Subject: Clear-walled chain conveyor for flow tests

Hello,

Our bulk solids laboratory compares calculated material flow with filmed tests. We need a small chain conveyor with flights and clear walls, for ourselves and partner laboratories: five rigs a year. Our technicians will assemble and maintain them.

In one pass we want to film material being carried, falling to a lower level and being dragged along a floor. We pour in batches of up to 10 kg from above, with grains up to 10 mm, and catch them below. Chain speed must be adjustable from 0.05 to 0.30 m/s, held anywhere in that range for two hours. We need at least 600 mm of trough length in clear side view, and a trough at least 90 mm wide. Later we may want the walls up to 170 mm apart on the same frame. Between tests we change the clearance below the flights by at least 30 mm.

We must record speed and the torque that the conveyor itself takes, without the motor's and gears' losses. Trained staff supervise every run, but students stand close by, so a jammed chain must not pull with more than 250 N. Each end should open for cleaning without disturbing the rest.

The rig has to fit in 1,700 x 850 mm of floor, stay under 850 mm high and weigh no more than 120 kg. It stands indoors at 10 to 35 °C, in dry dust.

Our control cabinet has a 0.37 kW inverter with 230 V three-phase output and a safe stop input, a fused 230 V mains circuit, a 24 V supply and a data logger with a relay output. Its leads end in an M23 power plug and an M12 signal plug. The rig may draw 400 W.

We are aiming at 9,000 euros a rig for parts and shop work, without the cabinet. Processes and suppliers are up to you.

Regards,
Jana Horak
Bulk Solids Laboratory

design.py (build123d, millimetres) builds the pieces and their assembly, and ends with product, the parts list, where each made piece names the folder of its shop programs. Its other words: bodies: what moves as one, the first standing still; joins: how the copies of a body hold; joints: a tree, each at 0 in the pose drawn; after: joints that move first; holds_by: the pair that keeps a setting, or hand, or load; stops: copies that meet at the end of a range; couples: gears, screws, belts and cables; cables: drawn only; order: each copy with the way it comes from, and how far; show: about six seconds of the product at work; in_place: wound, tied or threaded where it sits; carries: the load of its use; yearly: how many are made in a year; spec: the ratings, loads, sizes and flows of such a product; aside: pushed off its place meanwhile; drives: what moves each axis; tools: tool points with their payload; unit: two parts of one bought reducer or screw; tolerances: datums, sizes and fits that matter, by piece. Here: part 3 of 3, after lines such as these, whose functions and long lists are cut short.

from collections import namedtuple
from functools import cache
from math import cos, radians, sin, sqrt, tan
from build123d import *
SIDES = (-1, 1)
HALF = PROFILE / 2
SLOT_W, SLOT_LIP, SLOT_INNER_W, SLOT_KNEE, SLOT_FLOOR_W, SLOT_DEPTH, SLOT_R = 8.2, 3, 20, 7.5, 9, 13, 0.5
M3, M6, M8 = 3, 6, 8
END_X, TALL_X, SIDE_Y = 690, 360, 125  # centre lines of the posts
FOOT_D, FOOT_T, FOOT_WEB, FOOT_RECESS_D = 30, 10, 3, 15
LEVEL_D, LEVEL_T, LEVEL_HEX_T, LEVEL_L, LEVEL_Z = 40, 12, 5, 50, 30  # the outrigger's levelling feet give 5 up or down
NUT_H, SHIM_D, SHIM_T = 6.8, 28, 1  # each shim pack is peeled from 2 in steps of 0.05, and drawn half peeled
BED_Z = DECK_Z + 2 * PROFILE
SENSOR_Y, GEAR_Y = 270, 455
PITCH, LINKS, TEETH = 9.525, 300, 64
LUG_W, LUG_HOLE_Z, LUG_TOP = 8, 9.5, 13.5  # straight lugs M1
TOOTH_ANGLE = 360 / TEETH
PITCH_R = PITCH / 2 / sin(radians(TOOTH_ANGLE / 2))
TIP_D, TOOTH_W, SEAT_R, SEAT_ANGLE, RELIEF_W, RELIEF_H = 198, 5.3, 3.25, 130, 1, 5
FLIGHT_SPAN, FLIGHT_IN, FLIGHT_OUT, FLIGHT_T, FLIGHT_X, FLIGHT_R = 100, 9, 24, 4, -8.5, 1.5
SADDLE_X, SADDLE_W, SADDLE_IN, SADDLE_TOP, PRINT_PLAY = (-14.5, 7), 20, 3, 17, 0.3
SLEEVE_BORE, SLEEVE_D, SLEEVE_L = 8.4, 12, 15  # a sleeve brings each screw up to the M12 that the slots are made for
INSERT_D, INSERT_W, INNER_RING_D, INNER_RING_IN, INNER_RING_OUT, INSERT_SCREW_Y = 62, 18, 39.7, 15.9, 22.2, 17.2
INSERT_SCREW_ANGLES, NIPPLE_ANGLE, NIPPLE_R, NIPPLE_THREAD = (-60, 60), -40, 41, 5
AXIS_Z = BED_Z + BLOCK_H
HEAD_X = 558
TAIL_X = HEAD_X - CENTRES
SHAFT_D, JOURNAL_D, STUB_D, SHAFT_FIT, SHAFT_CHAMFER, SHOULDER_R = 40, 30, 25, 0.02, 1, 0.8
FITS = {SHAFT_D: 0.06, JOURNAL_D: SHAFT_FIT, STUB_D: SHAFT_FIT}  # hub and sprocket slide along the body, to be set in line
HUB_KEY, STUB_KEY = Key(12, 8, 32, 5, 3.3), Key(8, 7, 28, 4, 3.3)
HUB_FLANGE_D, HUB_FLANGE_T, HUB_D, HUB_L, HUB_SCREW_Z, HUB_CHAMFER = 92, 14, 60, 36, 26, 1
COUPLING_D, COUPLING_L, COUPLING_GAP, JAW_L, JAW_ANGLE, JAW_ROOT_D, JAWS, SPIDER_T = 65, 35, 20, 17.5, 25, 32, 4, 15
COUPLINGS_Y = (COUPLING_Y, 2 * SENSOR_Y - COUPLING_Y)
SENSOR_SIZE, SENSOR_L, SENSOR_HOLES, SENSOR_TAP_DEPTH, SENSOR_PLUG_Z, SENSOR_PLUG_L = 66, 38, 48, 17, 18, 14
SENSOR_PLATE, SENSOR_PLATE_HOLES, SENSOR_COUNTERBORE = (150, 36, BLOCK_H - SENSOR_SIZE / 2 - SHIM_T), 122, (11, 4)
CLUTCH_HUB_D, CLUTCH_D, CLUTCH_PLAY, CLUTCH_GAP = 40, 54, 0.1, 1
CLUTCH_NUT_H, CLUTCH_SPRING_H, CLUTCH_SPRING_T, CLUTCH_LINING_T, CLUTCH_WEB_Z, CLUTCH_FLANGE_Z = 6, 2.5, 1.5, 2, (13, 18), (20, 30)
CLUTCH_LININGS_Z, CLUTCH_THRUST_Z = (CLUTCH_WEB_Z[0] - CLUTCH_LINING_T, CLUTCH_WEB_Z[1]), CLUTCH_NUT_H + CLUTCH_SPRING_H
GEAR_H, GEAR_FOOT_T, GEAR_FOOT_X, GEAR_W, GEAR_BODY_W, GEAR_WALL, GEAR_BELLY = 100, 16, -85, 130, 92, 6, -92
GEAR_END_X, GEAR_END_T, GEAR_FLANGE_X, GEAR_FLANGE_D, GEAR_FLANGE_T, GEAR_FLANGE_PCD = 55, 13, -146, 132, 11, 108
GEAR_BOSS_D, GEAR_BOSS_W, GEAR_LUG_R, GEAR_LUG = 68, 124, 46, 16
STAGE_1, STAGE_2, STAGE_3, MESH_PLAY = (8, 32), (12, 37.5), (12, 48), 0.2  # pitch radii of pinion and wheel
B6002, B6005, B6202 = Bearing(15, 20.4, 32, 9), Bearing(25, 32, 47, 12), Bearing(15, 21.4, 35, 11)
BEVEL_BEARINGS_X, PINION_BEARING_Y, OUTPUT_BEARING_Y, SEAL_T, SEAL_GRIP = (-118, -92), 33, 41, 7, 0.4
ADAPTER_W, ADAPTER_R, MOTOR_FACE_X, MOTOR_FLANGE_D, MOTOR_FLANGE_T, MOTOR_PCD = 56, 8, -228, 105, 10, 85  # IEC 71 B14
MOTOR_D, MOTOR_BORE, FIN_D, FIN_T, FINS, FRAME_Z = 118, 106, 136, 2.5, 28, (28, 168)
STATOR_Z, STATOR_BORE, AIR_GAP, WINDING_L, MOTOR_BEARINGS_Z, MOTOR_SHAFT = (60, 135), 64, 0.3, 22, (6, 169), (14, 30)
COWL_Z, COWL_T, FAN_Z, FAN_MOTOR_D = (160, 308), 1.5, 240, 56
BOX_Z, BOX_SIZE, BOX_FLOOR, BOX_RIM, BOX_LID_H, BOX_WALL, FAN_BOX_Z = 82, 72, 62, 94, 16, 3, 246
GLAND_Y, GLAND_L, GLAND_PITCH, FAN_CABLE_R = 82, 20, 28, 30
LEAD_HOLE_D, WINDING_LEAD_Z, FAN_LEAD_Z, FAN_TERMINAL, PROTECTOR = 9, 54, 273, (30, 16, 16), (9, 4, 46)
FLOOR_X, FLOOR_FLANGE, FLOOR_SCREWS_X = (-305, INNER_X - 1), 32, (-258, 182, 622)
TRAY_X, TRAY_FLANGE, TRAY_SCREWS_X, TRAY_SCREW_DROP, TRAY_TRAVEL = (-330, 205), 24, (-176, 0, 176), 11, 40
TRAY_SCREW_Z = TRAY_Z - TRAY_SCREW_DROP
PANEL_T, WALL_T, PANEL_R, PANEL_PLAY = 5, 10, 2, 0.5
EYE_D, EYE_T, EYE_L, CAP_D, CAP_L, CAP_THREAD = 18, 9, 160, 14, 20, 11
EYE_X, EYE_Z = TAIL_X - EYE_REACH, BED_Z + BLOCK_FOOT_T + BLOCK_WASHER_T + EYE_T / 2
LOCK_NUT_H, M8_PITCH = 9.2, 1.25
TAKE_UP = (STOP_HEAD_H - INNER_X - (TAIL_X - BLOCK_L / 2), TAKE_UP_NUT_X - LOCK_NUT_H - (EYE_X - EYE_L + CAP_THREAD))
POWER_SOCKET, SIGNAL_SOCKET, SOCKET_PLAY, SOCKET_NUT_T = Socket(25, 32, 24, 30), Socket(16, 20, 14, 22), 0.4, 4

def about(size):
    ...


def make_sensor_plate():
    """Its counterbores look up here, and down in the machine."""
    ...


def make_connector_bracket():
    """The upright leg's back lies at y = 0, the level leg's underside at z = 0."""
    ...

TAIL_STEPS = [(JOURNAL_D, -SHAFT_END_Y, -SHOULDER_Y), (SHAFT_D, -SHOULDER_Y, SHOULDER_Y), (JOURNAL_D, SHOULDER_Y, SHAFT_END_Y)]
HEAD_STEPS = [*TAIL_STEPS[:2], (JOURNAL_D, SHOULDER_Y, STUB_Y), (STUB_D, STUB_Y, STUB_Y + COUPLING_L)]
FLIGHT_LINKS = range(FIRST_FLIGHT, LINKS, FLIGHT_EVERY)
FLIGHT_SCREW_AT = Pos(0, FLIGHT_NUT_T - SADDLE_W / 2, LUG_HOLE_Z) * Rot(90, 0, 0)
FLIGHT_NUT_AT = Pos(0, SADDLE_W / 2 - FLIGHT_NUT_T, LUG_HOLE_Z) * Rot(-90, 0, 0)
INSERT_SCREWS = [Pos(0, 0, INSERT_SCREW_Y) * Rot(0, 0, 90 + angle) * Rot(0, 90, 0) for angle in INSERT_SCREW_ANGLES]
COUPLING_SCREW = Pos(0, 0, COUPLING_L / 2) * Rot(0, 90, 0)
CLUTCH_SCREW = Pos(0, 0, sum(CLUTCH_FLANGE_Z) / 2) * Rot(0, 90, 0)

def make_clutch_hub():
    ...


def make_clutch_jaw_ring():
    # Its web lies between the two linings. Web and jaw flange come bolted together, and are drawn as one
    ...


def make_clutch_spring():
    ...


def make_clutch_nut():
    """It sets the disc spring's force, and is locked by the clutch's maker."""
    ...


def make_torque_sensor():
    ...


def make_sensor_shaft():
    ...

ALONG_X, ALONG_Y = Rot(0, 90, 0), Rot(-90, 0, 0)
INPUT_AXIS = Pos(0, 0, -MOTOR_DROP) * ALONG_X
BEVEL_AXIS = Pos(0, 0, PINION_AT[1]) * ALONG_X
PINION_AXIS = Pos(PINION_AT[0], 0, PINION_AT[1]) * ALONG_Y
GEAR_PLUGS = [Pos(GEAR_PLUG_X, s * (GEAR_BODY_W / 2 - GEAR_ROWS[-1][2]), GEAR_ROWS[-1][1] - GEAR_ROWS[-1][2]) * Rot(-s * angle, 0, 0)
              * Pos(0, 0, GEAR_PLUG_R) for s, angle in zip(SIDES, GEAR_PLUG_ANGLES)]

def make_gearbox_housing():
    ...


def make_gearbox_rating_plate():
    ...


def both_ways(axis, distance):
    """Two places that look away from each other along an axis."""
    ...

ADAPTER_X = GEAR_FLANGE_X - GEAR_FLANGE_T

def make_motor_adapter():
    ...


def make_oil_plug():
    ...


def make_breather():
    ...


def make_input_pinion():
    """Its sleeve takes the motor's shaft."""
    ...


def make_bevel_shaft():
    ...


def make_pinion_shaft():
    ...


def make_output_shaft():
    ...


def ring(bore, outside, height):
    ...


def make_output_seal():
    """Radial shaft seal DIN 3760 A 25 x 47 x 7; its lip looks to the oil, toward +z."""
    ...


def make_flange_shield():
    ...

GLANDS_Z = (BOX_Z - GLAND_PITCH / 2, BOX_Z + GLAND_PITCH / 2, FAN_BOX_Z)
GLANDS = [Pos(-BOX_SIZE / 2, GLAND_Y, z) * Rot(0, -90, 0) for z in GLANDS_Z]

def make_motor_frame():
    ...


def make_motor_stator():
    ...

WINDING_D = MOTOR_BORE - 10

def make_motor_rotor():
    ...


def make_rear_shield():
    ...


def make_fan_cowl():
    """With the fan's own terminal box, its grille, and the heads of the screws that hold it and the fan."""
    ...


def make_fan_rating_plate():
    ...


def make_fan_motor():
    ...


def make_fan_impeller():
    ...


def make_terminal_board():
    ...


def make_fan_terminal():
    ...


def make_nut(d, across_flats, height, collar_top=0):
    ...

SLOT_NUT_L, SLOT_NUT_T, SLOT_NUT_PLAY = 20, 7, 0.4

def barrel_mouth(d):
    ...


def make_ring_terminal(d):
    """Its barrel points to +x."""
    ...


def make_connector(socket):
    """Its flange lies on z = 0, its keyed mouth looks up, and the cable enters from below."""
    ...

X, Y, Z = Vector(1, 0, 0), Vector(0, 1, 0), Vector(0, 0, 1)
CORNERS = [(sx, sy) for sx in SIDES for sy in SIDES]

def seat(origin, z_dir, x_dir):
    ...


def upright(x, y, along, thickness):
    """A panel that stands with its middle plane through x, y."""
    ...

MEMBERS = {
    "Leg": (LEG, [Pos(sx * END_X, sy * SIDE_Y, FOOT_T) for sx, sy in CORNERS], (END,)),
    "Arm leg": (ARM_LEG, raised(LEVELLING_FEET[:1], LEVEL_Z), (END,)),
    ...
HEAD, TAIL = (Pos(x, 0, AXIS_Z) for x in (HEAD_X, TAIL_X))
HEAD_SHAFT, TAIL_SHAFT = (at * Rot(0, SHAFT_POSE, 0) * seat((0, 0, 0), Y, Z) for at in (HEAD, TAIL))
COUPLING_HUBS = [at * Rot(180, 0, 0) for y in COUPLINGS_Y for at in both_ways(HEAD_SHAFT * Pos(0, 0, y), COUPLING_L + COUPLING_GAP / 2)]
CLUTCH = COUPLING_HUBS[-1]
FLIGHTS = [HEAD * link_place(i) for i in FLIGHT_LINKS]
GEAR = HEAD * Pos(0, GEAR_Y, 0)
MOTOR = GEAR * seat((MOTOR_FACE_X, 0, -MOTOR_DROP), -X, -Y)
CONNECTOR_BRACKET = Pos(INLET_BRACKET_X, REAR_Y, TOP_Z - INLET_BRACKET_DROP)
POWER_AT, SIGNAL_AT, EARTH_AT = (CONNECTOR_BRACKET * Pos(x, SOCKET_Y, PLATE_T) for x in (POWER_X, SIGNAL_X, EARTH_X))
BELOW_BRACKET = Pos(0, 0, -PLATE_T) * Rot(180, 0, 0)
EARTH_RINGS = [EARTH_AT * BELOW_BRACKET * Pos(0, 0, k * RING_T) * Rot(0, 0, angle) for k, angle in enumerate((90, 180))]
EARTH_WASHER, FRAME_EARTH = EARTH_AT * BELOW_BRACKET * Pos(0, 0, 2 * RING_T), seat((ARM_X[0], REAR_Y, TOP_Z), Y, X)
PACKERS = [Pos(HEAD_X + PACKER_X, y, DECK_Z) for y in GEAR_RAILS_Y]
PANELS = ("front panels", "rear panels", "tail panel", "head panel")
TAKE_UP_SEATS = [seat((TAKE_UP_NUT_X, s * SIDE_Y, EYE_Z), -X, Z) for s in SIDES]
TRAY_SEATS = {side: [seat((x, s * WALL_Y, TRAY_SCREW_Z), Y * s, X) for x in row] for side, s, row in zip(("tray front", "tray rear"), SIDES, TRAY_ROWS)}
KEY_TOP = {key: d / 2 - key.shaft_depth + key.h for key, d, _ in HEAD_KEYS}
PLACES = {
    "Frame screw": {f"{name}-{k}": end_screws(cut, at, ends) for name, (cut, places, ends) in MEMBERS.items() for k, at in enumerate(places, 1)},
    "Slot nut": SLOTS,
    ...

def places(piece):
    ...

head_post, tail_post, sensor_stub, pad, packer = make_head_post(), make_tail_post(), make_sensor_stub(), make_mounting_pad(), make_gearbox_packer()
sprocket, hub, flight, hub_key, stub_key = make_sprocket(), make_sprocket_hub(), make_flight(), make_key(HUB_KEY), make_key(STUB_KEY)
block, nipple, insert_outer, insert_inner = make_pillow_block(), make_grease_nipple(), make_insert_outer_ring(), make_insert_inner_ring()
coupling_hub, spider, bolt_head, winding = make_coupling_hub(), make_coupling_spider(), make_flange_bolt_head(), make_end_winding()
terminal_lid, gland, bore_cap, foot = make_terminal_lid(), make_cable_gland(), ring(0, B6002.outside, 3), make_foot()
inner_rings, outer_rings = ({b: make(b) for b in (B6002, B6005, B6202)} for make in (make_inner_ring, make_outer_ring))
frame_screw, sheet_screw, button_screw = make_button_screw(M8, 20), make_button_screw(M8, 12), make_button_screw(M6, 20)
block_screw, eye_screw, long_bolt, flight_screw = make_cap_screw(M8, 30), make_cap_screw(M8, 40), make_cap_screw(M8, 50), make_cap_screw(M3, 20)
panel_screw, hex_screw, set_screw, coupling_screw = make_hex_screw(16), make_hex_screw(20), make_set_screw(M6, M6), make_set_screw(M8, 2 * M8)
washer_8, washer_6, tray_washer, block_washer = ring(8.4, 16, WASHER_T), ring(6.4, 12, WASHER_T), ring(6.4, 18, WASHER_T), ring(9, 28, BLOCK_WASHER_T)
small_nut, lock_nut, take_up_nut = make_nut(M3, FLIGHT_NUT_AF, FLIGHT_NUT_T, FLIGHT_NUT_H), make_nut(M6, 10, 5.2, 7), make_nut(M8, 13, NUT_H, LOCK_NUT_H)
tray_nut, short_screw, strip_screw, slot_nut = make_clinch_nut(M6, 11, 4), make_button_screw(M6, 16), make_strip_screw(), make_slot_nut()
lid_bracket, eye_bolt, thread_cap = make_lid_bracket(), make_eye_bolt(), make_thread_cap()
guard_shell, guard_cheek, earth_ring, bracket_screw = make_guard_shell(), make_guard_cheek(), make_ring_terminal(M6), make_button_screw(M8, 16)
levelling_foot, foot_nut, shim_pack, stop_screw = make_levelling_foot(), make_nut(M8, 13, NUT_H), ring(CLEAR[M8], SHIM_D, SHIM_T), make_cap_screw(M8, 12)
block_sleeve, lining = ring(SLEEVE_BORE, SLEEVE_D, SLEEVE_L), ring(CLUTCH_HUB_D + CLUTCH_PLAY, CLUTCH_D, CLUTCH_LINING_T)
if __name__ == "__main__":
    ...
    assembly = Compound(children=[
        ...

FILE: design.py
        *[at * FLIGHT_SCREW_AT * flight_screw for at in FLIGHTS],  # Flight screw
        *[at * FLIGHT_NUT_AT * small_nut for at in FLIGHTS],  # Flight nut
        *[at * block for at in places("Pillow block")],  # Pillow block
        *[at * nipple for at in places("Grease nipple")],  # Grease nipple
        *[at * insert_outer for at in places("Insert outer ring")],  # Insert outer ring
        *[at * insert_inner for at in places("Insert inner ring")],  # Insert inner ring
        *[Pos(EYE_X, s * SIDE_Y, EYE_Z) * eye_bolt for s in SIDES],  # Eye bolt
        *[at * take_up_nut for at in TAKE_UP_SEATS],  # Tension nut
        *[seat((EYE_X - EYE_L + CAP_THREAD, s * SIDE_Y, EYE_Z), -X, Z) * thread_cap for s in SIDES],  # Thread cap

        *[at * coupling_hub for at in COUPLING_HUBS[:-1]],  # Coupling hub
        CLUTCH * make_clutch_hub(),  # Clutch hub-1
        CLUTCH * make_clutch_jaw_ring(),  # Clutch jaw ring-1
        *[CLUTCH * Pos(0, 0, z) * lining for z in CLUTCH_LININGS_Z],  # Clutch lining
        CLUTCH * Pos(0, 0, CLUTCH_THRUST_Z) * ring(CLUTCH_HUB_D + CLUTCH_PLAY, CLUTCH_D, CLUTCH_LININGS_Z[0] - CLUTCH_THRUST_Z),  # Clutch thrust ring-1
        CLUTCH * Pos(0, 0, CLUTCH_NUT_H) * make_clutch_spring(),  # Clutch spring-1
        CLUTCH * make_clutch_nut(),  # Clutch nut-1
        *[HEAD_SHAFT * Pos(0, 0, y) * spider for y in COUPLINGS_Y],  # Coupling spider
        *[at * Pos(KEY_TOP[STUB_KEY] - STUB_KEY.h, 0, COUPLING_L / 2) * stub_key for at in COUPLING_HUBS],  # Coupling key
        HEAD * Pos(0, SENSOR_Y, 0) * make_torque_sensor(),  # Torque sensor-1
        HEAD_SHAFT * Pos(0, 0, SENSOR_Y) * make_sensor_shaft(),  # Sensor shaft-1
        seat((HEAD_X, SENSOR_Y, BED_Z + SHIM_T + SENSOR_PLATE[2]), -Z, X) * make_sensor_plate(),  # Sensor plate-1
        *[at * packer for at in PACKERS],  # Gearbox packer
        *[upright(HEAD_X + sx * PANEL_PLAY, SENSOR_Y + sy * (HALF + WALL_T / 2), X * sx, WALL_T) * guard_cheek for sy, sx in CORNERS],  # Guard cheek
        *[seat((HEAD_X + sx * PANEL_PLAY, SENSOR_Y + sy * HALF, AXIS_Z), -Z * sx * sy, Y * sy) * guard_shell for sy, sx in CORNERS],  # Guard shell

        GEAR * make_gearbox_housing(),  # Gearbox housing-1
        GEAR * make_gearbox_rating_plate(),  # Gearbox rating plate-1
        GEAR * GEAR_PLUGS[0] * make_oil_plug(),  # Oil plug-1
        GEAR * GEAR_PLUGS[1] * make_breather(),  # Breather-1
        GEAR * INPUT_AXIS * make_motor_adapter(),  # Motor adapter-1
        *[GEAR * INPUT_AXIS * Pos(0, 0, ADAPTER_X - GEAR_FLANGE_T) * Rot(180, 0, a) * Pos(GEAR_FLANGE_PCD / 2, 0) * bolt_head for a in range(45, 360, 90)],  # Flange bolt head
        *[GEAR * INPUT_AXIS * Pos(0, 0, MOTOR_FACE_X + MOTOR_FLANGE_T) * Rot(0, 0, a) * Pos(MOTOR_PCD / 2, 0) * bolt_head for a in range(45, 360, 90)],  # Flange bolt head
        GEAR * INPUT_AXIS * make_input_pinion(),  # Input pinion-1
        GEAR * BEVEL_AXIS * make_bevel_shaft(),  # Bevel shaft-1
        GEAR * PINION_AXIS * make_pinion_shaft(),  # Pinion shaft-1
        HEAD_SHAFT * Pos(0, 0, GEAR_Y) * make_output_shaft(),  # Output shaft-1
        *[at * inner_rings[B6002] for at in places("Gear bearing inner ring")],  # Gear bearing inner ring
        *[at * outer_rings[B6002] for at in places("Gear bearing outer ring")],  # Gear bearing outer ring
        *[at * inner_rings[B6005] for at in both_ways(GEAR * ALONG_Y, OUTPUT_BEARING_Y)],  # Output bearing inner ring
        *[at * outer_rings[B6005] for at in both_ways(GEAR * ALONG_Y, OUTPUT_BEARING_Y)],  # Output bearing outer ring
        GEAR * ALONG_Y * Pos(0, 0, -GEAR_BOSS_W / 2) * make_output_seal(),  # Output seal-1
        GEAR * ALONG_Y * Pos(0, 0, GEAR_BOSS_W / 2 - SEAL_T) * ring(0, B6005.outside, SEAL_T),  # Output cap-1
        *[at * bore_cap for at in both_ways(GEAR * PINION_AXIS, GEAR_BODY_W / 2 - 3)],  # Bore cap
        MOTOR * make_flange_shield(),  # Flange shield-1
        MOTOR * make_motor_frame(),  # Motor frame-1
        MOTOR * Pos(0, 0, STATOR_Z[0]) * make_motor_stator(),  # Motor stator-1
        *[at * winding for at in both_ways(MOTOR * Pos(0, 0, sum(STATOR_Z) / 2), (STATOR_Z[1] - STATOR_Z[0]) / 2)],  # End winding
        MOTOR * make_motor_rotor(),  # Motor rotor-1
        *[MOTOR * Pos(0, 0, z) * inner_rings[B6202] for z in MOTOR_BEARINGS_Z],  # Motor bearing inner ring
        *[MOTOR * Pos(0, 0, z) * outer_rings[B6202] for z in MOTOR_BEARINGS_Z],  # Motor bearing outer ring
        MOTOR * make_rear_shield(),  # Rear shield-1
        MOTOR * make_fan_cowl(),  # Fan cowl-1
        MOTOR * make_fan_rating_plate(),  # Fan rating plate-1
        MOTOR * Pos(0, 0, FAN_Z) * make_fan_motor(),  # Fan motor-1
        MOTOR * Pos(0, 0, FAN_Z) * make_fan_impeller(),  # Fan impeller-1
        MOTOR * Pos(0, BOX_FLOOR, BOX_Z) * ALONG_Y * make_terminal_board(),  # Terminal block-1
        MOTOR * Pos(0, FIN_D / 2 + BOX_WALL, FAN_BOX_Z) * ALONG_Y * make_fan_terminal(),  # Fan terminal block-1
        MOTOR * Pos(0, WINDING_D / 2, PROTECTOR[2]) * ALONG_Y * ring(0, *PROTECTOR[:2]),  # Thermal protector-1
        *[MOTOR * Pos(0, BOX_RIM, z) * ALONG_Y * terminal_lid for z in (BOX_Z, FAN_BOX_Z)],  # Terminal lid
        *[MOTOR * at * gland for at in GLANDS],  # Cable gland

        CONNECTOR_BRACKET * make_connector_bracket(),  # Connector bracket-1
        POWER_AT * make_connector(POWER_SOCKET),  # Power connector-1
        POWER_AT * BELOW_BRACKET * make_nut(POWER_SOCKET.thread, 30, SOCKET_NUT_T),  # Power connector nut-1
        SIGNAL_AT * make_connector(SIGNAL_SOCKET),  # Signal connector-1
        SIGNAL_AT * BELOW_BRACKET * make_nut(SIGNAL_SOCKET.thread, 19, SOCKET_NUT_T),  # Signal connector nut-1
        *[at * earth_ring for at in EARTH_RINGS],  # Earth terminal
        FRAME_EARTH * make_ring_terminal(M8),  # Frame earth terminal-1

        *[at * frame_screw for at in places("Frame screw")],  # Frame screw
        *[at * slot_nut for at in places("Slot nut")],  # Slot nut
        *[at * sheet_screw for at in places("Sheet screw")],  # Sheet screw
        *[at * bracket_screw for at in places("Bracket screw")],  # Bracket screw
        *[at * washer_8 for at in places("Washer M8")],  # Washer M8
        *[at * panel_screw for at in places("Panel screw")],  # Panel screw
        *[at * hex_screw for at in places("Hex screw")],  # Hex screw
        *[at * hex_screw for at in places("Sprocket screw, thread lock")],  # Sprocket screw, thread lock
        *[at * long_bolt for at in places("Long bolt")],  # Long bolt
        *[at * block_screw for at in places("Packer screw")],  # Packer screw
        *[at * shim_pack for at in places("Shim pack")],  # Shim pack
        *[at * stop_screw for at in places("Stop screw")],  # Stop screw
        *[at * block_sleeve for at in places("Block sleeve")],  # Block sleeve
        *[at * block_washer for at in places("Block washer")],  # Block washer
        *[at * block_screw for at in places("Block screw")],  # Block screw
        *[at * eye_screw for at in places("Eye screw")],  # Eye screw
        *[at * washer_6 for at in places("Washer M6")],  # Washer M6
        *[at * tray_washer for at in places("Tray washer")],  # Tray washer
        *[at * button_screw for at in places("Button screw")],  # Button screw
        *[at * short_screw for at in places("Short button screw")],  # Short button screw
        *[at * lock_nut for at in places("Lock nut")],  # Lock nut
        *[at * tray_nut for at in places("Tray nut")],  # Tray nut
        *[at * set_screw for at in places("Set screw")],  # Set screw
        *[at * coupling_screw for at in places("Coupling screw")],  # Coupling screw
    ])


# ======== The product


def copies(piece, *groups):
    """The names of a piece's copies in these groups of PLACES."""
    owners = [name for name, group in PLACES[piece].items() for _ in group]
    return [f"{piece}-{k}" for k, name in enumerate(owners, 1) if name in groups]


def first(piece, count=1):
    return [f"{piece}-{k}" for k in range(1, count + 1)]


def made(material, finish, *names):
    return {name: {"folder": name.lower().replace(" ", "_"), "material": material, "finish": finish} for name in names}


def unit(bought, parts):
    return {name: {"bought": bought, "material": material, "finish": finish, "grams": grams} for name, (_, material, finish, grams) in parts.items()}


def thread(d, pitch, place, z0, z1, male=False):
    return {"male": male, "d": d, "pitch": pitch, "from": list((place * Pos(0, 0, z0)).position), "to": list((place * Pos(0, 0, z1)).position)}


def put(names, way, travel):
    return {"put": names, "from": list(way), "travel": travel}


def along(names, *moves):
    return {"put": names, "path": [list(move) for move in moves]}


def group(name, start, *steps):
    return {"group": name, "steps": [{"put": start}, *steps]}


def axial(copy, travel=60):
    """A screw, washer or nut goes in along its own axis."""
    piece, _, number = copy.rpartition("-")
    return put([copy], Plane(places(piece)[int(number) - 1]).z_dir, travel)


def fasten(fixing, *pieces, travel=60):
    return [{**axial(copies(piece, fixing)[0], travel), "put": copies(piece, fixing)} for piece in pieces]


def load_nuts(fixings, way, travel):
    """Slot nuts slide in from a profile's open end, the farthest first."""
    nuts = copies("Slot nut", *fixings)
    depth = {nut: round(at.position.dot(way)) for nut, at in zip(first("Slot nut", len(places("Slot nut"))), places("Slot nut")) if nut in nuts}
    return [put([nut for nut in nuts if depth[nut] == level], way, travel) for level in sorted(set(depth.values()))]


def slide_in(members, way, travel, *loading):
    """A profile gets its button screws, and their heads then slide along the slots of its neighbours."""
    return [step for member in members for step in (
        group(f"{member} with screws", [member], *loading, *(axial(screw, 30) for screw in copies("Frame screw", member))),
        put([f"@{member} with screws"], way, travel))]


KEY_WAY = Plane(HEAD_SHAFT).x_dir


def fit_coupling_hub(k, way):
    return [put([f"Coupling key-{k}"], KEY_WAY, 20), put([f"Coupling hub-{k}"], way, 60), axial(f"Coupling screw-{k}")]


def build_shaft(end, k):
    blocks = zip(*(copies(piece, end) for piece in ("Pillow block", "Grease nipple", "Insert outer ring", "Insert inner ring")))
    return group(f"{end} shaft", [f"{end.capitalize()} shaft-1"], put([f"Hub key-{k}"], KEY_WAY, 20), put([f"Sprocket hub-{k}"], Y, 220),
                 *map(axial, copies("Set screw", f"{end} hub")), put([f"Sprocket-{k}"], -Y, 180), *fasten(end, "Washer M8", "Sprocket screw, thread lock"),
                 *(put(list(parts), Y * s, 110) for parts, s in zip(blocks, SIDES)), *map(axial, copies("Set screw", f"{end} inserts")))


def fit_flight(k, at):
    """Flights of the upper run come from above, the others from the front, under the top rail."""
    out = Plane(at).z_dir
    way = [Z * 320] if out.Z > -0.5 else [-Z * 130, -Y * 220]
    return [group(f"flight {k}", [f"Flight-{k}"], put([f"Flight nut-{k}"], Y, 50)), along([f"@flight {k}"], out * 20, *way), put([f"Flight screw-{k}"], -Y, 70)]


WALLS = ("Trough wall-1", "Rear trough wall-1")


def fit_wall(side, k, way):
    return [group(f"{side} wall", [WALLS[k - 1]], put([f"Wall wing-{2 * k - 1}", f"Wall wing-{2 * k}"], way, 20)),
            put([f"@{side} wall"], Z, 450), *map(axial, copies("Washer M8", f"{side} wings") + copies("Hex screw", f"{side} wings"))]


def fit_foot(k):
    return [put([f"Foot-{k}"], -Z, 10), *fasten(f"foot {k}", "Sheet screw", travel=30)]


def fit_levelling_foot(k):
    return [group(f"levelling foot {k}", [f"Levelling foot-{k}"], put([f"Foot nut-{k}"], Z, 35)), put([f"@levelling foot {k}"], -Z, 30)]


def fit_guard(k, way):
    return [group(f"guard {k}", [f"Guard cheek-{k}"], put([f"Guard shell-{k}"], -way, 50)), along([f"@guard {k}"], way * 50, Z * 400)]


def turning(end, k):
    return [f"{end.capitalize()} shaft-1", f"Sprocket-{k}", f"Sprocket hub-{k}", f"Hub key-{k}", *copies("Insert inner ring", end),
            *copies("Set screw", f"{end} hub", f"{end} inserts"), *copies("Washer M8", end), *copies("Sprocket screw, thread lock", end)]


def hinge(name, place, on="frame"):
    return {"name": name, "type": "hinge", "on": on, "moves": name, "at": list(place.position), "axis": list(Plane(place).z_dir)}


def cable(d, finish, *points):
    return {"d": d, "finish": finish, "through": [["frame", list(at.position), list(way.normalized())] for at, way in points]}


GREY, STEEL, ZINC, BLACK, EARTH = "#a4a8a3 paint", "steel", "zinc steel", "black plastic", "#8fb32a plastic"
IRON, GEAR_STEEL, BEARING_STEEL, DIE_CAST = "cast iron", "case-hardening steel 16MnCr5", "bearing steel 100Cr6", "aluminium A380"
GEARMOTOR = "gearmotor: helical-bevel gearbox, shaft height 100, ratio 50, with IEC 71 three-phase motor 230 V 250 W 1380 rpm, winding thermostat and forced cooling fan"
GEARMOTOR_PARTS = {  # copies, material, finish, grams
    "Gearbox housing": (1, IRON, GREY, 8800), "Oil plug": (1, "steel C45", "blackened steel", 6), "Breather": (1, "brass C360", GREY, 20),
    "Motor adapter": (1, IRON, GREY, 2200), "Flange bolt head": (8, "bolt steel 23MnB4", GREY, 2.7), "Input pinion": (1, GEAR_STEEL, STEEL, 150),
    "Bevel shaft": (1, GEAR_STEEL, STEEL, 450), "Pinion shaft": (1, GEAR_STEEL, STEEL, 560), "Output shaft": (1, GEAR_STEEL, STEEL, 1740),
    "Gear bearing inner ring": (6, BEARING_STEEL, STEEL, 9), "Gear bearing outer ring": (6, BEARING_STEEL, STEEL, 21),
    "Output bearing inner ring": (2, BEARING_STEEL, STEEL, 25), "Output bearing outer ring": (2, BEARING_STEEL, STEEL, 55),
    "Output seal": (1, "rubber NBR", "black rubber", 12), "Output cap": (1, "rubber NBR", GREY, 15), "Bore cap": (2, "rubber NBR", GREY, 5),
    "Flange shield": (1, DIE_CAST, GREY, 420), "Motor frame": (1, DIE_CAST, GREY, 1150), "Motor stator": (1, "electrical steel M400-50A", STEEL, 2900),
    "End winding": (2, "copper", "copper", 300), "Motor rotor": (1, "electrical steel M400-50A", STEEL, 1900),
    "Motor bearing inner ring": (2, BEARING_STEEL, STEEL, 14), "Motor bearing outer ring": (2, BEARING_STEEL, STEEL, 31),
    "Rear shield": (1, DIE_CAST, GREY, 190), "Fan cowl": (1, DIE_CAST, GREY, 450), "Fan motor": (1, "electrical steel M400-50A", BLACK, 450),
    "Fan impeller": (1, "PA6-GF30", BLACK, 90), "Terminal block": (1, "bakelite", "brass", 40), "Terminal lid": (2, DIE_CAST, GREY, 70),
    "Cable gland": (3, "PA6", "grey plastic", 8), "Fan terminal block": (1, "PA6", "white plastic", 12), "Thermal protector": (1, "brass C360", "white plastic", 2),
    "Gearbox rating plate": (1, "aluminium 1050-H14", "aluminium", 1.7), "Fan rating plate": (1, "aluminium 1050-H14", "aluminium", 2.5),
}
SLIP_TORQUE = 18  # N m: two linings of 23.5 mean radius, friction 0.3, under 1280 N from the disc spring
SLIP_CLUTCH = f"friction slip clutch with jaw flange size 28, bore 25, 10 to 50 N m, set to {SLIP_TORQUE} N m"
CLUTCH_PARTS = {
    "Clutch hub": (1, "steel C45", "blackened steel", 250), "Clutch lining": (2, "phenolic laminate", "#5b4a3a plastic", 3),
    "Clutch thrust ring": (1, "steel C45", "blackened steel", 20), "Clutch spring": (1, "spring steel", "blackened steel", 13),
    "Clutch nut": (1, "steel C45", "blackened steel", 45), "Clutch jaw ring": (1, "steel C45", "blackened steel", 325),
}
GEARMOTOR_COPIES, CLUTCH_COPIES = ([copy for name, part in parts.items() for copy in first(name, part[0])] for parts in (GEARMOTOR_PARTS, CLUTCH_PARTS))
PILLOW_BLOCK = "pillow block bearing unit SY 30 TF"
SENSOR = "rotary torque sensor 50 N m with encoder, 24 V 2 W"
COUPLING = "jaw coupling size 28, 160 N m, bore 25"
FLIGHT_COUNT = len(FLIGHT_LINKS)
PAYLOAD_KG, FLIGHT_DRAG = 10, 70  # newtons: the whole payload heaped before one flight
JAM_PULL = round(1000 * SLIP_TORQUE / PITCH_R)
NUT_TURN = 360 * TAKE_UP[1] / M8_PITCH
MOTOR_TORQUE, EFFICIENCY, OVERLOAD, TOP_SPEED = 1.73, 0.95, 1.5, 300  # N m; the inverter's current limit; mm a second at the chain
RATIOS = [wheel / pinion for pinion, wheel in (STAGE_1, STAGE_2, STAGE_3)]
RATED = round(MOTOR_TORQUE * EFFICIENCY * RATIOS[0] * RATIOS[1] * RATIOS[2])
SENSOR_PLUG = HEAD * Pos(SENSOR_SIZE / 2 + SENSOR_PLUG_L, SENSOR_Y, SENSOR_PLUG_Z)

product = {
    "name": "Validation chain conveyor with flights",
    "yearly": 5,

    "pieces": {
        **made("aluminium 6063-T6", "aluminium", *MEMBERS, "Front top rail", "Rear top rail", "Head post", "Tail post", "Drive leg", "Sensor rail"),
        **made("aluminium 5052-H32", "aluminium", "Shelf", "Connector bracket"),
        **made("aluminium 6061-T6", "aluminium", "Mounting pad", "Gearbox packer", "Sensor plate"),
        **made("stainless steel 304", "stainless steel", "Trough floor", "Tray"),
        **made("HDPE", BLACK, "Wear strip"),
        **made("PC", "clear", "Trough wall", "Rear trough wall", "Wall wing", "Side panel", "Drive panel", "Head panel", "Tail panel", "End lid", "Middle lid", "Riser",
               "Inlet chute", "Chute rib", "Bottom guard", "Spout side", "Spout end", "Outlet grid", "Guard cheek", "Guard shell"),
        **made("steel C45", ZINC, "Head shaft", "Tail shaft", "Sprocket", "Sprocket hub"),
        **made("PA12", "#9a9c9c plastic", "Flight"),
        "Chain": {"bought": "roller chain ISO 606 06B-1, 300 links, M1 lugs on every tenth link", "material": "steel C45", "finish": "blackened steel", "grams": 1200},
        **unit(GEARMOTOR, GEARMOTOR_PARTS),
        **unit(SLIP_CLUTCH, CLUTCH_PARTS),
        "Clutch hub": {**unit(SLIP_CLUTCH, CLUTCH_PARTS)["Clutch hub"], "threads": [thread(M6, 1, CLUTCH_SCREW, CLUTCH_D / 2, STUB_D / 2 + STUB_KEY.hub_depth)]},
        "Pillow block": {"bought": PILLOW_BLOCK, "material": IRON, "finish": "#1f2f45 paint", "grams": 800,
                         "threads": [thread(M6, 1, Rot(0, NIPPLE_ANGLE, 0), NIPPLE_R, NIPPLE_R - NIPPLE_THREAD - 2)]},
        "Grease nipple": {"bought": PILLOW_BLOCK, "material": "steel C45", "finish": ZINC, "grams": 3, "threads": [thread(M6, 1, Pos(), 0, -NIPPLE_THREAD, male=True)]},
        "Insert outer ring": {"bought": PILLOW_BLOCK, "material": BEARING_STEEL, "finish": "blackened steel", "grams": 160},
        "Insert inner ring": {"bought": PILLOW_BLOCK, "material": BEARING_STEEL, "finish": STEEL, "grams": 160,
                              "threads": [thread(M6, 1, at, INNER_RING_D / 2, JOURNAL_D / 2) for at in INSERT_SCREWS]},
        "Coupling hub": {"bought": f"hub of {COUPLING}", "material": "aluminium 6061-T6", "finish": "aluminium", "grams": 290,
                         "threads": [thread(M8, M8_PITCH, COUPLING_SCREW, COUPLING_D / 2, STUB_D / 2 + STUB_KEY.hub_depth)]},
        "Coupling spider": {"bought": f"spider of {COUPLING}", "material": "TPU", "finish": "#d9822b plastic", "grams": 25},
        "Torque sensor": {"bought": SENSOR, "material": "aluminium 6061-T6", "finish": GREY, "grams": 500,
                          "threads": [thread(M6, 1, Pos(x, 0, -SENSOR_SIZE / 2), 0, SENSOR_TAP_DEPTH) for x in about(SENSOR_HOLES)]},
        "Sensor shaft": {"bought": SENSOR, "material": "alloy steel 42CrMo4", "finish": STEEL, "grams": 520},
        "Lid bracket": {"bought": "die-cast angle bracket 30 x 30, slot 8", "material": "zinc", "finish": "black paint", "grams": 50},
        "Eye bolt": {"bought": f"eye bolt DIN 444 M8x{EYE_L}, threaded to the eye", "material": "bolt steel 23MnB4", "finish": ZINC, "grams": 65,
                     "threads": [thread(M8, M8_PITCH, ALONG_X, -EYE_D, -EYE_L, male=True)]},
        "Thread cap": {"bought": "screw-on thread cap M8", "material": "PA6", "finish": "#e03a34 plastic", "grams": 3,
                       "threads": [thread(M8, M8_PITCH, Pos(), 0, CAP_THREAD + 3)]},
        "Slot nut": {"bought": "T-slot nut M8 with guide step and spring ball, slot 8", "material": "steel C45", "finish": ZINC, "grams": 19,
                     "threads": [thread(M8, M8_PITCH, Pos(), -SLOT_NUT_PLAY, -SLOT_LIP - SLOT_NUT_T)]},
        "Power connector": {"bought": "M23 panel connector, 8 poles, 630 V 20 A, with cable clamp", "material": "zinc", "finish": "nickel", "grams": 90,
                            "threads": [thread(POWER_SOCKET.thread, 1.5, Pos(), 0, -11, male=True)]},
        "Signal connector": {"bought": "M12 panel connector, 8 poles, 30 V 2 A, with cable clamp", "material": "zinc", "finish": "nickel", "grams": 25,
                             "threads": [thread(SIGNAL_SOCKET.thread, 1.5, Pos(), 0, -11, male=True)]},
        "Power connector nut": {"bought": "gland lock nut M25x1.5", "material": "brass C360", "finish": "nickel", "grams": 9,
                                "threads": [thread(POWER_SOCKET.thread, 1.5, Pos(), 0, SOCKET_NUT_T)]},
        "Signal connector nut": {"bought": "gland lock nut M16x1.5", "material": "brass C360", "finish": "nickel", "grams": 4,
                                 "threads": [thread(SIGNAL_SOCKET.thread, 1.5, Pos(), 0, SOCKET_NUT_T)]},
        "Hub key": {"bought": "parallel key DIN 6885 A 12x8x32", "material": "steel C45", "finish": STEEL, "grams": 22},
        "Coupling key": {"bought": "parallel key DIN 6885 A 8x7x28", "material": "steel C45", "finish": STEEL, "grams": 12},
        "Block washer": {"bought": "large washer ISO 7094, size 8", "material": "mild steel S235", "finish": ZINC, "grams": 13},
        "Block sleeve": {"bought": f"spacer sleeve {SLEEVE_D} x {SLEEVE_BORE} x {SLEEVE_L}", "material": "mild steel S235", "finish": ZINC, "grams": 9},
        "Shim pack": {"bought": f"laminated shim washer 9 x {SHIM_D}", "material": "stainless steel 304", "finish": "stainless steel", "grams": 4},
        "Levelling foot": {"bought": f"levelling foot {LEVEL_D}, stem M8", "material": "mild steel S235", "finish": ZINC, "grams": 110,
                           "threads": [thread(M8, M8_PITCH, Pos(), LEVEL_T + LEVEL_HEX_T, LEVEL_L, male=True)]},
        "Tray washer": {"bought": "large washer ISO 7093, size 6", "material": "mild steel S235", "finish": ZINC, "grams": 3},
        "Earth terminal": {"bought": "crimp ring terminal DIN 46234 6-2.5", "material": "copper", "finish": "nickel", "grams": 1},
        "Frame earth terminal": {"bought": "crimp ring terminal DIN 46234 8-2.5", "material": "copper", "finish": "nickel", "grams": 1.3},
        # Frame, set and coupling screws go in with thread lock too; none is used on a screw that touches polycarbonate, which it cracks
        **{name: {"bought": size, "finish": ZINC} for name, size in {
            "Sprocket screw, thread lock": "ISO4017 M8x20", "Short button screw": "ISO7380 M6x16", "Bracket screw": "ISO7380 M8x16",
            "Frame screw": "ISO7380 M8x20", "Sheet screw": "ISO7380 M8x12", "Button screw": "ISO7380 M6x20", "Panel screw": "ISO4017 M8x16",
            "Hex screw": "ISO4017 M8x20", "Block screw": "ISO4762 M8x30", "Eye screw": "ISO4762 M8x40", "Long bolt": "ISO4762 M8x50",
            "Flight screw": "ISO4762 M3x20", "Strip screw": "ISO10642 M3x16", "Set screw": "ISO4026 M6x6", "Coupling screw": "ISO4026 M8x16",
            "Washer M8": "ISO7089 M8", "Washer M6": "ISO7089 M6", "Flight nut": "ISO10511 M3", "Lock nut": "ISO7040 M6",
            "Packer screw": "ISO4762 M8x30", "Stop screw": "ISO4762 M8x12", "Foot nut": "ISO4032 M8",
            "Tension nut": "ISO7040 M8", "Strip nut": "ISO10511 M3"}.items()},
        "Tray nut": {"bought": "CLINCH M6", "material": "stainless steel 420", "finish": "stainless steel"},
        "Foot": {"bought": f"screw-on rubber foot {FOOT_D} x {FOOT_T}, steel washer moulded in", "material": "rubber NBR", "finish": "black rubber", "grams": 10},
    },
    "bodies": {
        "frame": ["Leg-1"],
        "head": [*turning("head", 1), *first("Coupling hub", 3), *first("Coupling key", 4), *first("Coupling screw", 3), *first("Coupling spider", 2),
                 "Sensor shaft-1", "Output shaft-1", *first("Output bearing inner ring", 2),
                 *CLUTCH_COPIES, *copies("Set screw", "clutch")],
        "take-up": [*(copy for piece in ("Pillow block", "Grease nipple", "Insert outer ring") for copy in copies(piece, "tail")),
                    *(copy for piece in ("Slot nut", "Block sleeve", "Block washer", "Block screw", "Eye screw") for copy in copies(piece, "tail block", "eye")),
                    *first("Eye bolt", 2), *first("Thread cap", 2)],
        "tail": turning("tail", 2),
        "front nut": ["Tension nut-1"],
        "rear nut": ["Tension nut-2"],
        "tray": ["Tray-1", "Wear strip-1", *first("Strip screw", 3), *first("Strip nut", 3),
                 *(copy for piece in ("Tray nut", "Tray washer", "Button screw") for copy in copies(piece, *TRAY_SEATS))],
        "pinion": ["Pinion shaft-1", *copies("Gear bearing inner ring", "pinion")],
        "bevel": ["Bevel shaft-1", *copies("Gear bearing inner ring", "bevel")],
        "rotor": ["Motor rotor-1", "Input pinion-1", *copies("Gear bearing inner ring", "rotor"), *first("Motor bearing inner ring", 2)],
        "fan": ["Fan impeller-1"],
    },
    "joins": [
        *([f"Wall wing-{k}", WALLS[(k - 1) // 2], "glue"] for k in range(1, 5)),  # all glue is solvent cement
        *([f"Guard shell-{k}", f"Guard cheek-{k}", "glue"] for k in range(1, 5)),
        *([copy, "Middle lid-1", "glue"] for copy in first("Riser", 2)),
        *(["Chute rib-1", copy, "glue"] for copy in ("Middle lid-1", "Riser-1", "Inlet chute-1")),
        *(["Bottom guard-1", rail, "rests"] for rail in ("Front top rail-1", "Rear top rail-1")),
        *([copy, other, "glue"] for copy in first("Spout side", 2) + first("Spout end", 2) for other in ("Bottom guard-1", "Outlet grid-1")),
        *([nut, "Tray-1", "press"] for nut in first("Tray nut", 6)),
    ],
    "joints": [
        hinge("head", HEAD_SHAFT),  # forward: the upper run moves toward the head
        # From a new chain the take-up tightens by 20, which is over two pitches and 1.4% of the chain's length; then the chain is renewed
        {"name": "take-up", "type": "slide", "on": "frame", "moves": "take-up", "at": [TAIL_X, 0, BED_Z], "axis": list(X), "range": list(TAKE_UP),
         "after": {"front nut": NUT_TURN, "rear nut": NUT_TURN}, "holds_by": ["Pillow block-3", "Bearing rail-1"]},
        hinge("tail", TAIL_SHAFT, on="take-up"),
        *({**hinge(f"{side} nut", at, on="take-up"), "type": "screw", "pitch": M8_PITCH, "range": [0, NUT_TURN]}
          for side, at in zip(("front", "rear"), TAKE_UP_SEATS)),
        {"name": "tray", "type": "slide", "on": "frame", "moves": "tray", "at": [0, 0, TRAY_SCREW_Z], "axis": list(Z), "range": [-TRAY_TRAVEL, 0],
         "holds_by": ["Tray washer-2", "Trough wall-1"]},
        hinge("pinion", GEAR * PINION_AXIS),
        hinge("bevel", GEAR * BEVEL_AXIS * Pos(0, 0, BEVEL_BEARINGS_X[1])),
        hinge("rotor", GEAR * INPUT_AXIS * Pos(0, 0, MOTOR_FACE_X)),
        hinge("fan", MOTOR * Pos(0, 0, FAN_Z)),
    ],
    "stops": [
        {"joint": "take-up", "at": TAKE_UP[0], "between": ["Pillow block-3", "Stop screw-1"]},
        {"joint": "take-up", "at": TAKE_UP[1], "between": ["Tension nut-1", copies("Washer M8", "take-up")[0]]},
        *({"joint": f"{side} nut", "at": NUT_TURN, "between": [f"Tension nut-{k}", f"Thread cap-{k}"]} for k, side in enumerate(("front", "rear"), 1)),
        *({"joint": "tray", "at": at, "between": [copies("Button screw", "tray front")[1], "Trough wall-1"]} for at in (-TRAY_TRAVEL, 0)),
    ],
    "couples": [
        {"follows": "tail", "drive": "head", "between": ["Sprocket-2", "Sprocket-1"], "belt": "Chain-1"},
        {"follows": "pinion", "drive": "head", "ratio": -RATIOS[2], "between": ["Pinion shaft-1", "Output shaft-1"], "unit": True},
        {"follows": "bevel", "drive": "pinion", "ratio": -RATIOS[1], "between": ["Bevel shaft-1", "Pinion shaft-1"], "unit": True},
        {"follows": "rotor", "drive": "bevel", "ratio": -RATIOS[0], "between": ["Input pinion-1", "Bevel shaft-1"], "unit": True},
    ],
    # Rated and peak are those of the gearbox's shaft. The clutch on it passes 18 N m at most: 185 N of chain pull, which one blade bears at its end.
    "drives": [
        {"joint": "head", "by": ["Motor stator-1", "Motor rotor-1"], "rated": RATED, "peak": RATED * OVERLOAD, "speed": round(TOP_SPEED / PITCH * TOOTH_ANGLE), "brake": False},
        {"joint": "fan", "by": ["Fan motor-1", "Fan impeller-1"], "rated": 0.03, "peak": 0.05, "speed": 16200, "brake": False},
    ],
    "tools": [{"on": "Flight-9", "at": list((FLIGHTS[8] * Pos(0, 0, SADDLE_TOP)).position), "payload_kg": PAYLOAD_KG}],
    "carries": [{"on": ["Trough floor-1", "Tray-1"], "newtons": 10 * PAYLOAD_KG}],
    # The cabinet (isolator, breaker, 0.37 kW inverter, 24 V supply, stop button) stands apart; its leads plug into the two connectors
    # 3 x 230 V, 1.4 A, 2.1 A peak, from the inverter: motor, by the power connector and the motor cable (4 x 0.75 + 4 x 0.5 mm2, screened)
    # 230 V, 0.1 A, from the breaker: cooling fan, by two cores of the motor cable, the terminal block and the fan cable (3 x 0.75 mm2)
    # Thermal protector, opens at 150 C: the inverter's fault input, by the winding leads' sleeve and two cores of the motor cable
    # 24 V, 0.1 A, from the supply: torque sensor and its encoder, to the logger's inputs, by the signal connector and the sensor cable (8 x 0.25 mm2)
    # The logger's relay trips the inverter when the encoder, which lies after the clutch, stands still for 0.2 s while the motor runs
    # Earth: motor and fan by their cables; bracket by a lead (1.5 mm2) to its own stud; frame by a second lead to the long arm's bare, tapped end
    # The stop button opens the inverter's safe torque-off input. There is no brake.
    # Each cable is drawn as its sheath alone, up to the first terminal
    "cables": [
        cable(9.5, "black rubber", (MOTOR * Pos(-10, GLAND_Y, GLANDS_Z[0]), Y), (MOTOR * GLANDS[0] * Pos(0, 0, GLAND_L + 4), Y), (Pos(270, 572, 475), -Z),
              (Pos(320, 570, 250), X - Z * 2), (Pos(425, 567, 175), X), (POWER_AT * Pos(0, 0, -POWER_SOCKET.tail), Z)),
        cable(7, "black rubber", (MOTOR * Pos(-10, GLAND_Y, GLANDS_Z[1]), Y), (MOTOR * GLANDS[1] * Pos(0, 0, GLAND_L), Y),
              (MOTOR * GLANDS[1] * Pos(FAN_CABLE_R, 0, GLAND_L + FAN_CABLE_R), -X), (MOTOR * GLANDS[2] * Pos(-FAN_CABLE_R, 0, GLAND_L + FAN_CABLE_R), -X),
              (MOTOR * GLANDS[2] * Pos(0, 0, GLAND_L), -Y), (MOTOR * Pos(-FAN_TERMINAL[0] / 2, GLAND_Y, FAN_BOX_Z), -Y)),
        cable(3, BLACK, (MOTOR * Pos(0, GLAND_Y, FAN_BOX_Z + FAN_TERMINAL[1] / 2), -X), (MOTOR * Pos(0, FIN_D / 2, FAN_LEAD_Z), -Z),
              (MOTOR * Pos(0, FAN_MOTOR_D / 2, FAN_LEAD_Z), -Z)),
        cable(3, "white plastic", (MOTOR * Pos(0, WINDING_D / 2, WINDING_LEAD_Z - 2), Z), (MOTOR * Pos(0, BOX_FLOOR, WINDING_LEAD_Z - 2), Z),
              (MOTOR * Pos(8, GLAND_Y - 2, BOX_Z - 16), -X)),
        cable(5, "black rubber", (SENSOR_PLUG, X), (SENSOR_PLUG * Pos(25, 28, -4), Y), (Pos(612, 345, 400), -Z), (Pos(606, 345, 285), -Z),
              (Pos(575, 470, 205), Y), (SIGNAL_AT * Pos(0, 0, -SIGNAL_SOCKET.tail), Z)),
        cable(3, EARTH, (POWER_AT * Pos(0, -7, -POWER_SOCKET.tail), -Z), (EARTH_AT * Pos(14, -19, -48), -X - Y), (EARTH_AT * Pos(0, -31, -22), Z),
              (EARTH_RINGS[0] * barrel_mouth(M6), Y)),
        cable(3, EARTH, (EARTH_RINGS[1] * barrel_mouth(M6), -X), (EARTH_AT * Pos(-37, -17, 10), Z - Y - X * 0.7), (FRAME_EARTH * barrel_mouth(M8), -X)),
    ],
    "order": [
        {"put": first("Leg", 4)},
        put(copies("Frame screw", *first("Leg", 4)), Z, 30),
        *slide_in(first("Cross rail", 2), Z, 260),
        group("shelf", first("Bottom rail", 2), *load_nuts(["shelf"], X, 1400), *(axial(screw) for screw in copies("Frame screw", *first("Bottom rail", 2))),
              put(["Shelf-1"], -Z, 20), *fasten("shelf", "Sheet screw"), put(first("Mounting pad", 2), -Z, 20), *fasten("pads", "Washer M6", "Short button screw")),
        put(["@shelf"], -Z, 120),
        *(step for k in range(1, 5) for step in fit_foot(k)),  # the feet cover the mouths of the legs' slots, so they follow the bottom rails
        put(["Front top rail-1", "Rear top rail-1"], X, 1450),
        *load_nuts(["floor"], X, 1000),
        *slide_in(["Cross rail-4"], X, 60),
        *slide_in(["Tall post-1", "Tall post-2"], -X, 400),
        *slide_in(["Tall post-3", "Tall post-4"], X, 400),
        *slide_in(first("Bearing rail", 4), Z, 450),
        *load_nuts(["tail rail", "tail block", "eye"], -X, 220),
        *load_nuts(["head rail", "head block"], X, 220),
        *fasten("tail rail", "Washer M8", "Long bolt"),
        *fasten("head rail", "Washer M8", "Long bolt"),
        put(first("Head post", 2) + first("Tail post", 2), Z, 100),
        *load_nuts([*PANELS, "front wings", "rear wings", "tail brackets", "head brackets", "stops"], Z, 420),
        *fasten("stops", "Stop screw", travel=30),

        *slide_in(["Long arm-1", "Short arm-1"], X, 350),
        *slide_in(["Cross rail-5"], Y, 170, *load_nuts(["front feet", "front packer"], X, 220)),
        *slide_in(["Cross rail-6"], Y, 60, *load_nuts(["rear feet", "rear packer", "connectors"], X, 220)),
        *slide_in(first("Sensor stub", 2), Y, 300),
        *slide_in(["Arm leg-1"], Y, 60, *fit_levelling_foot(1)),
        group("drive leg", ["Drive leg-1"], *fit_levelling_foot(2)),
        put(["@drive leg"], -Z, 140),
        put(["Sensor rail-1"], X, 320),
        *load_nuts(["sensor", "front guard", "rear guard"], X, 200),

        build_shaft("head", 1),
        put(["@head shaft"], Z, 420),
        *fasten("head block", "Block sleeve", "Block washer", "Block screw"),
        put(first("Eye bolt", 2), X, 160),
        build_shaft("tail", 2),
        along(["@tail shaft"], X * 50, Z * 420),
        {**put(copies("Block sleeve", "eye"), Z, 40), "aside": {bolt: [-EYE_D, 0, 0] for bolt in first("Eye bolt", 2)}},
        put(copies("Block washer", "eye")[:1], -Y, 50),
        put(copies("Block washer", "eye")[1:], Y, 50),
        *fasten("eye", "Eye screw"),
        *fasten("tail block", "Block sleeve", "Block washer", "Block screw"),

        {"put": ["Chain-1"], "in_place": "wound"},  # laid round the sprockets open, and closed with its connecting link
        *(step for k, at in enumerate(FLIGHTS, 1) for step in fit_flight(k, at)),
        along(["Trough floor-1"], -Z * 70, -Y * 280),
        *(along([screw], -Y * s * 30, -Z * 70, -Y * 280) for screw, s in zip(copies("Sheet screw", "floor"), SIDES * len(FLOOR_SCREWS_X))),
        group("bottom guard", ["Bottom guard-1"], put(first("Spout side", 2), -Z, 20), put(first("Spout end", 2), -Z, 20), put(["Outlet grid-1"], -Z, 20)),
        put(["@bottom guard"], -X, 450),
        *slide_in(["Cross rail-3"], -X, 60),
        *fit_wall("rear", 2, Y),
        group("tray", ["Tray-1"], *fasten("tray front", "Tray nut", travel=20), *fasten("tray rear", "Tray nut", travel=20),
              put(["Wear strip-1"], Z, 10), put(first("Strip screw", 3), Z, 20), put(first("Strip nut", 3), -Z, 30)),
        along(["@tray"], -Z * 12, -Y * 220),
        *fasten("tray rear", "Tray washer", "Button screw"),
        *fit_wall("front", 1, -Y),
        *fasten("tray front", "Tray washer", "Button screw"),

        put(first("Lid bracket", 4), Z, 160),
        *fasten("tail brackets", "Bracket screw"),
        *fasten("head brackets", "Bracket screw"),
        put(first("End lid", 2), Z, 140),
        *fasten("end lids", "Washer M8", "Hex screw"),
        put(["Side panel-1", "Side panel-2"], -Y, 20),
        put(["Side panel-3", "Drive panel-1"], Y, 60),
        put(["Tail panel-1"], -X, 100),
        put(["Head panel-1"], X, 20),
        *(step for panel in PANELS for step in fasten(panel, "Washer M8", "Panel screw", travel=30)),
        *fasten("take-up", "Washer M8", travel=90),
        put(first("Tension nut", 2), -X, 90),
        put(first("Thread cap", 2), -X, 20),

        *fit_coupling_hub(1, Y),
        put(["Coupling spider-1"], Y, 30),
        group("sensor", ["Torque sensor-1", "Sensor shaft-1"], put(["Sensor plate-1"], -Z, 20), *fasten("sensor", "Short button screw"),
              *fit_coupling_hub(2, -Y), *fit_coupling_hub(3, Y), put(["Coupling spider-2"], Y, 30)),
        *fasten("sensor", "Shim pack", travel=20),  # sensor, then gearbox, are shimmed and shifted until a dial shows the shafts within 0.2
        along(["@sensor"], Y * 30, Z * 380),
        *fasten("sensor", "Washer M8", "Hex screw", travel=30),
        put(first("Gearbox packer", 2), Z, 100),
        put(first("Packer screw", 2), Z, 60),
        put(copies("Shim pack", "front feet", "rear feet"), Z, 20),
        group("gearmotor", GEARMOTOR_COPIES, put(["Coupling key-4"], KEY_WAY, 20), put(CLUTCH_COPIES, -Y, 60), *fasten("clutch", "Set screw")),
        along(["@gearmotor"], Y * 30, Z * 420),
        *fasten("front feet", "Washer M8", "Long bolt"),
        *fasten("rear feet", "Washer M8", "Long bolt"),
        *(step for k, (_, sx) in enumerate(CORNERS, 1) for step in fit_guard(k, X * sx)),
        *fasten("front guard", "Washer M8", "Hex screw", travel=30),
        *fasten("rear guard", "Washer M8", "Hex screw", travel=30),
        put(["Connector bracket-1"], Y, 20),
        *fasten("connectors", "Sheet screw"),
        put(["Power connector-1", "Signal connector-1"], Z, 50),
        put(["Power connector nut-1", "Signal connector nut-1"], -Z, 40),
        *fasten("earth", "Short button screw"),
        *(put([copy], -Z, 20) for copy in first("Earth terminal", 2)),
        *fasten("earth", "Washer M6", "Lock nut"),
        put(["Frame earth terminal-1"], Y, 20),
        *fasten("frame earth", "Sheet screw"),

        group("middle lid", ["Middle lid-1"], put(first("Riser", 2), -Z, 20), put(["Chute rib-1"], X, 20), put(["Inlet chute-1"], X, 20)),
        put(["@middle lid"], Z, 190),
        *fasten("middle lid", "Washer M8", "Hex screw"),
    ],
    "show": [
        {"move": {"tray": -20}, "seconds": 0.6},
        {"move": {"tray": 0}, "seconds": 0.6},
        {"move": {"head": 60, "fan": 1000}, "seconds": 0.8, "steady": True},
        {"move": {"head": 720, "fan": 6000}, "seconds": 4, "steady": True},
    ],
    "tolerances": {
        **{name: {"general": "ISO 2768-mK", "features": [{"at": [(FITS[d] - d) / 2, 0, (z0 + z1) / 2], "size": "js7"} for d, z0, z1 in steps]}
           for name, steps in (("Head shaft", HEAD_STEPS), ("Tail shaft", TAIL_STEPS))},
        **{name: {"general": "ISO 2768-mK", "features": [{"at": [-SHAFT_D / 2, 0, width / 2], "size": "H7"}]}
           for name, width in (("Sprocket", TOOTH_W), ("Sprocket hub", HUB_L))},
    },
    "spec": {
        "grams": 100000,
        "volts": 230, "watts": 400,
        "loads": [{"joint": "head", "newton_metres": RATED},  # as if the clutch had seized
                  {"on": "Flight-10", "newtons": JAM_PULL, "way": list(X), "at": list((FLIGHTS[9] * Pos(FLIGHT_X + FLIGHT_T, FLIGHT_SPAN / 2 - 2, LUG_HOLE_Z)).position)},
                  {"on": "Flight-9", "newtons": FLIGHT_DRAG, "way": list(X), "at": list((FLIGHTS[8] * Pos(FLIGHT_X + FLIGHT_T, FLIGHT_SPAN / 4, LUG_TOP)).position)}],
    },
}
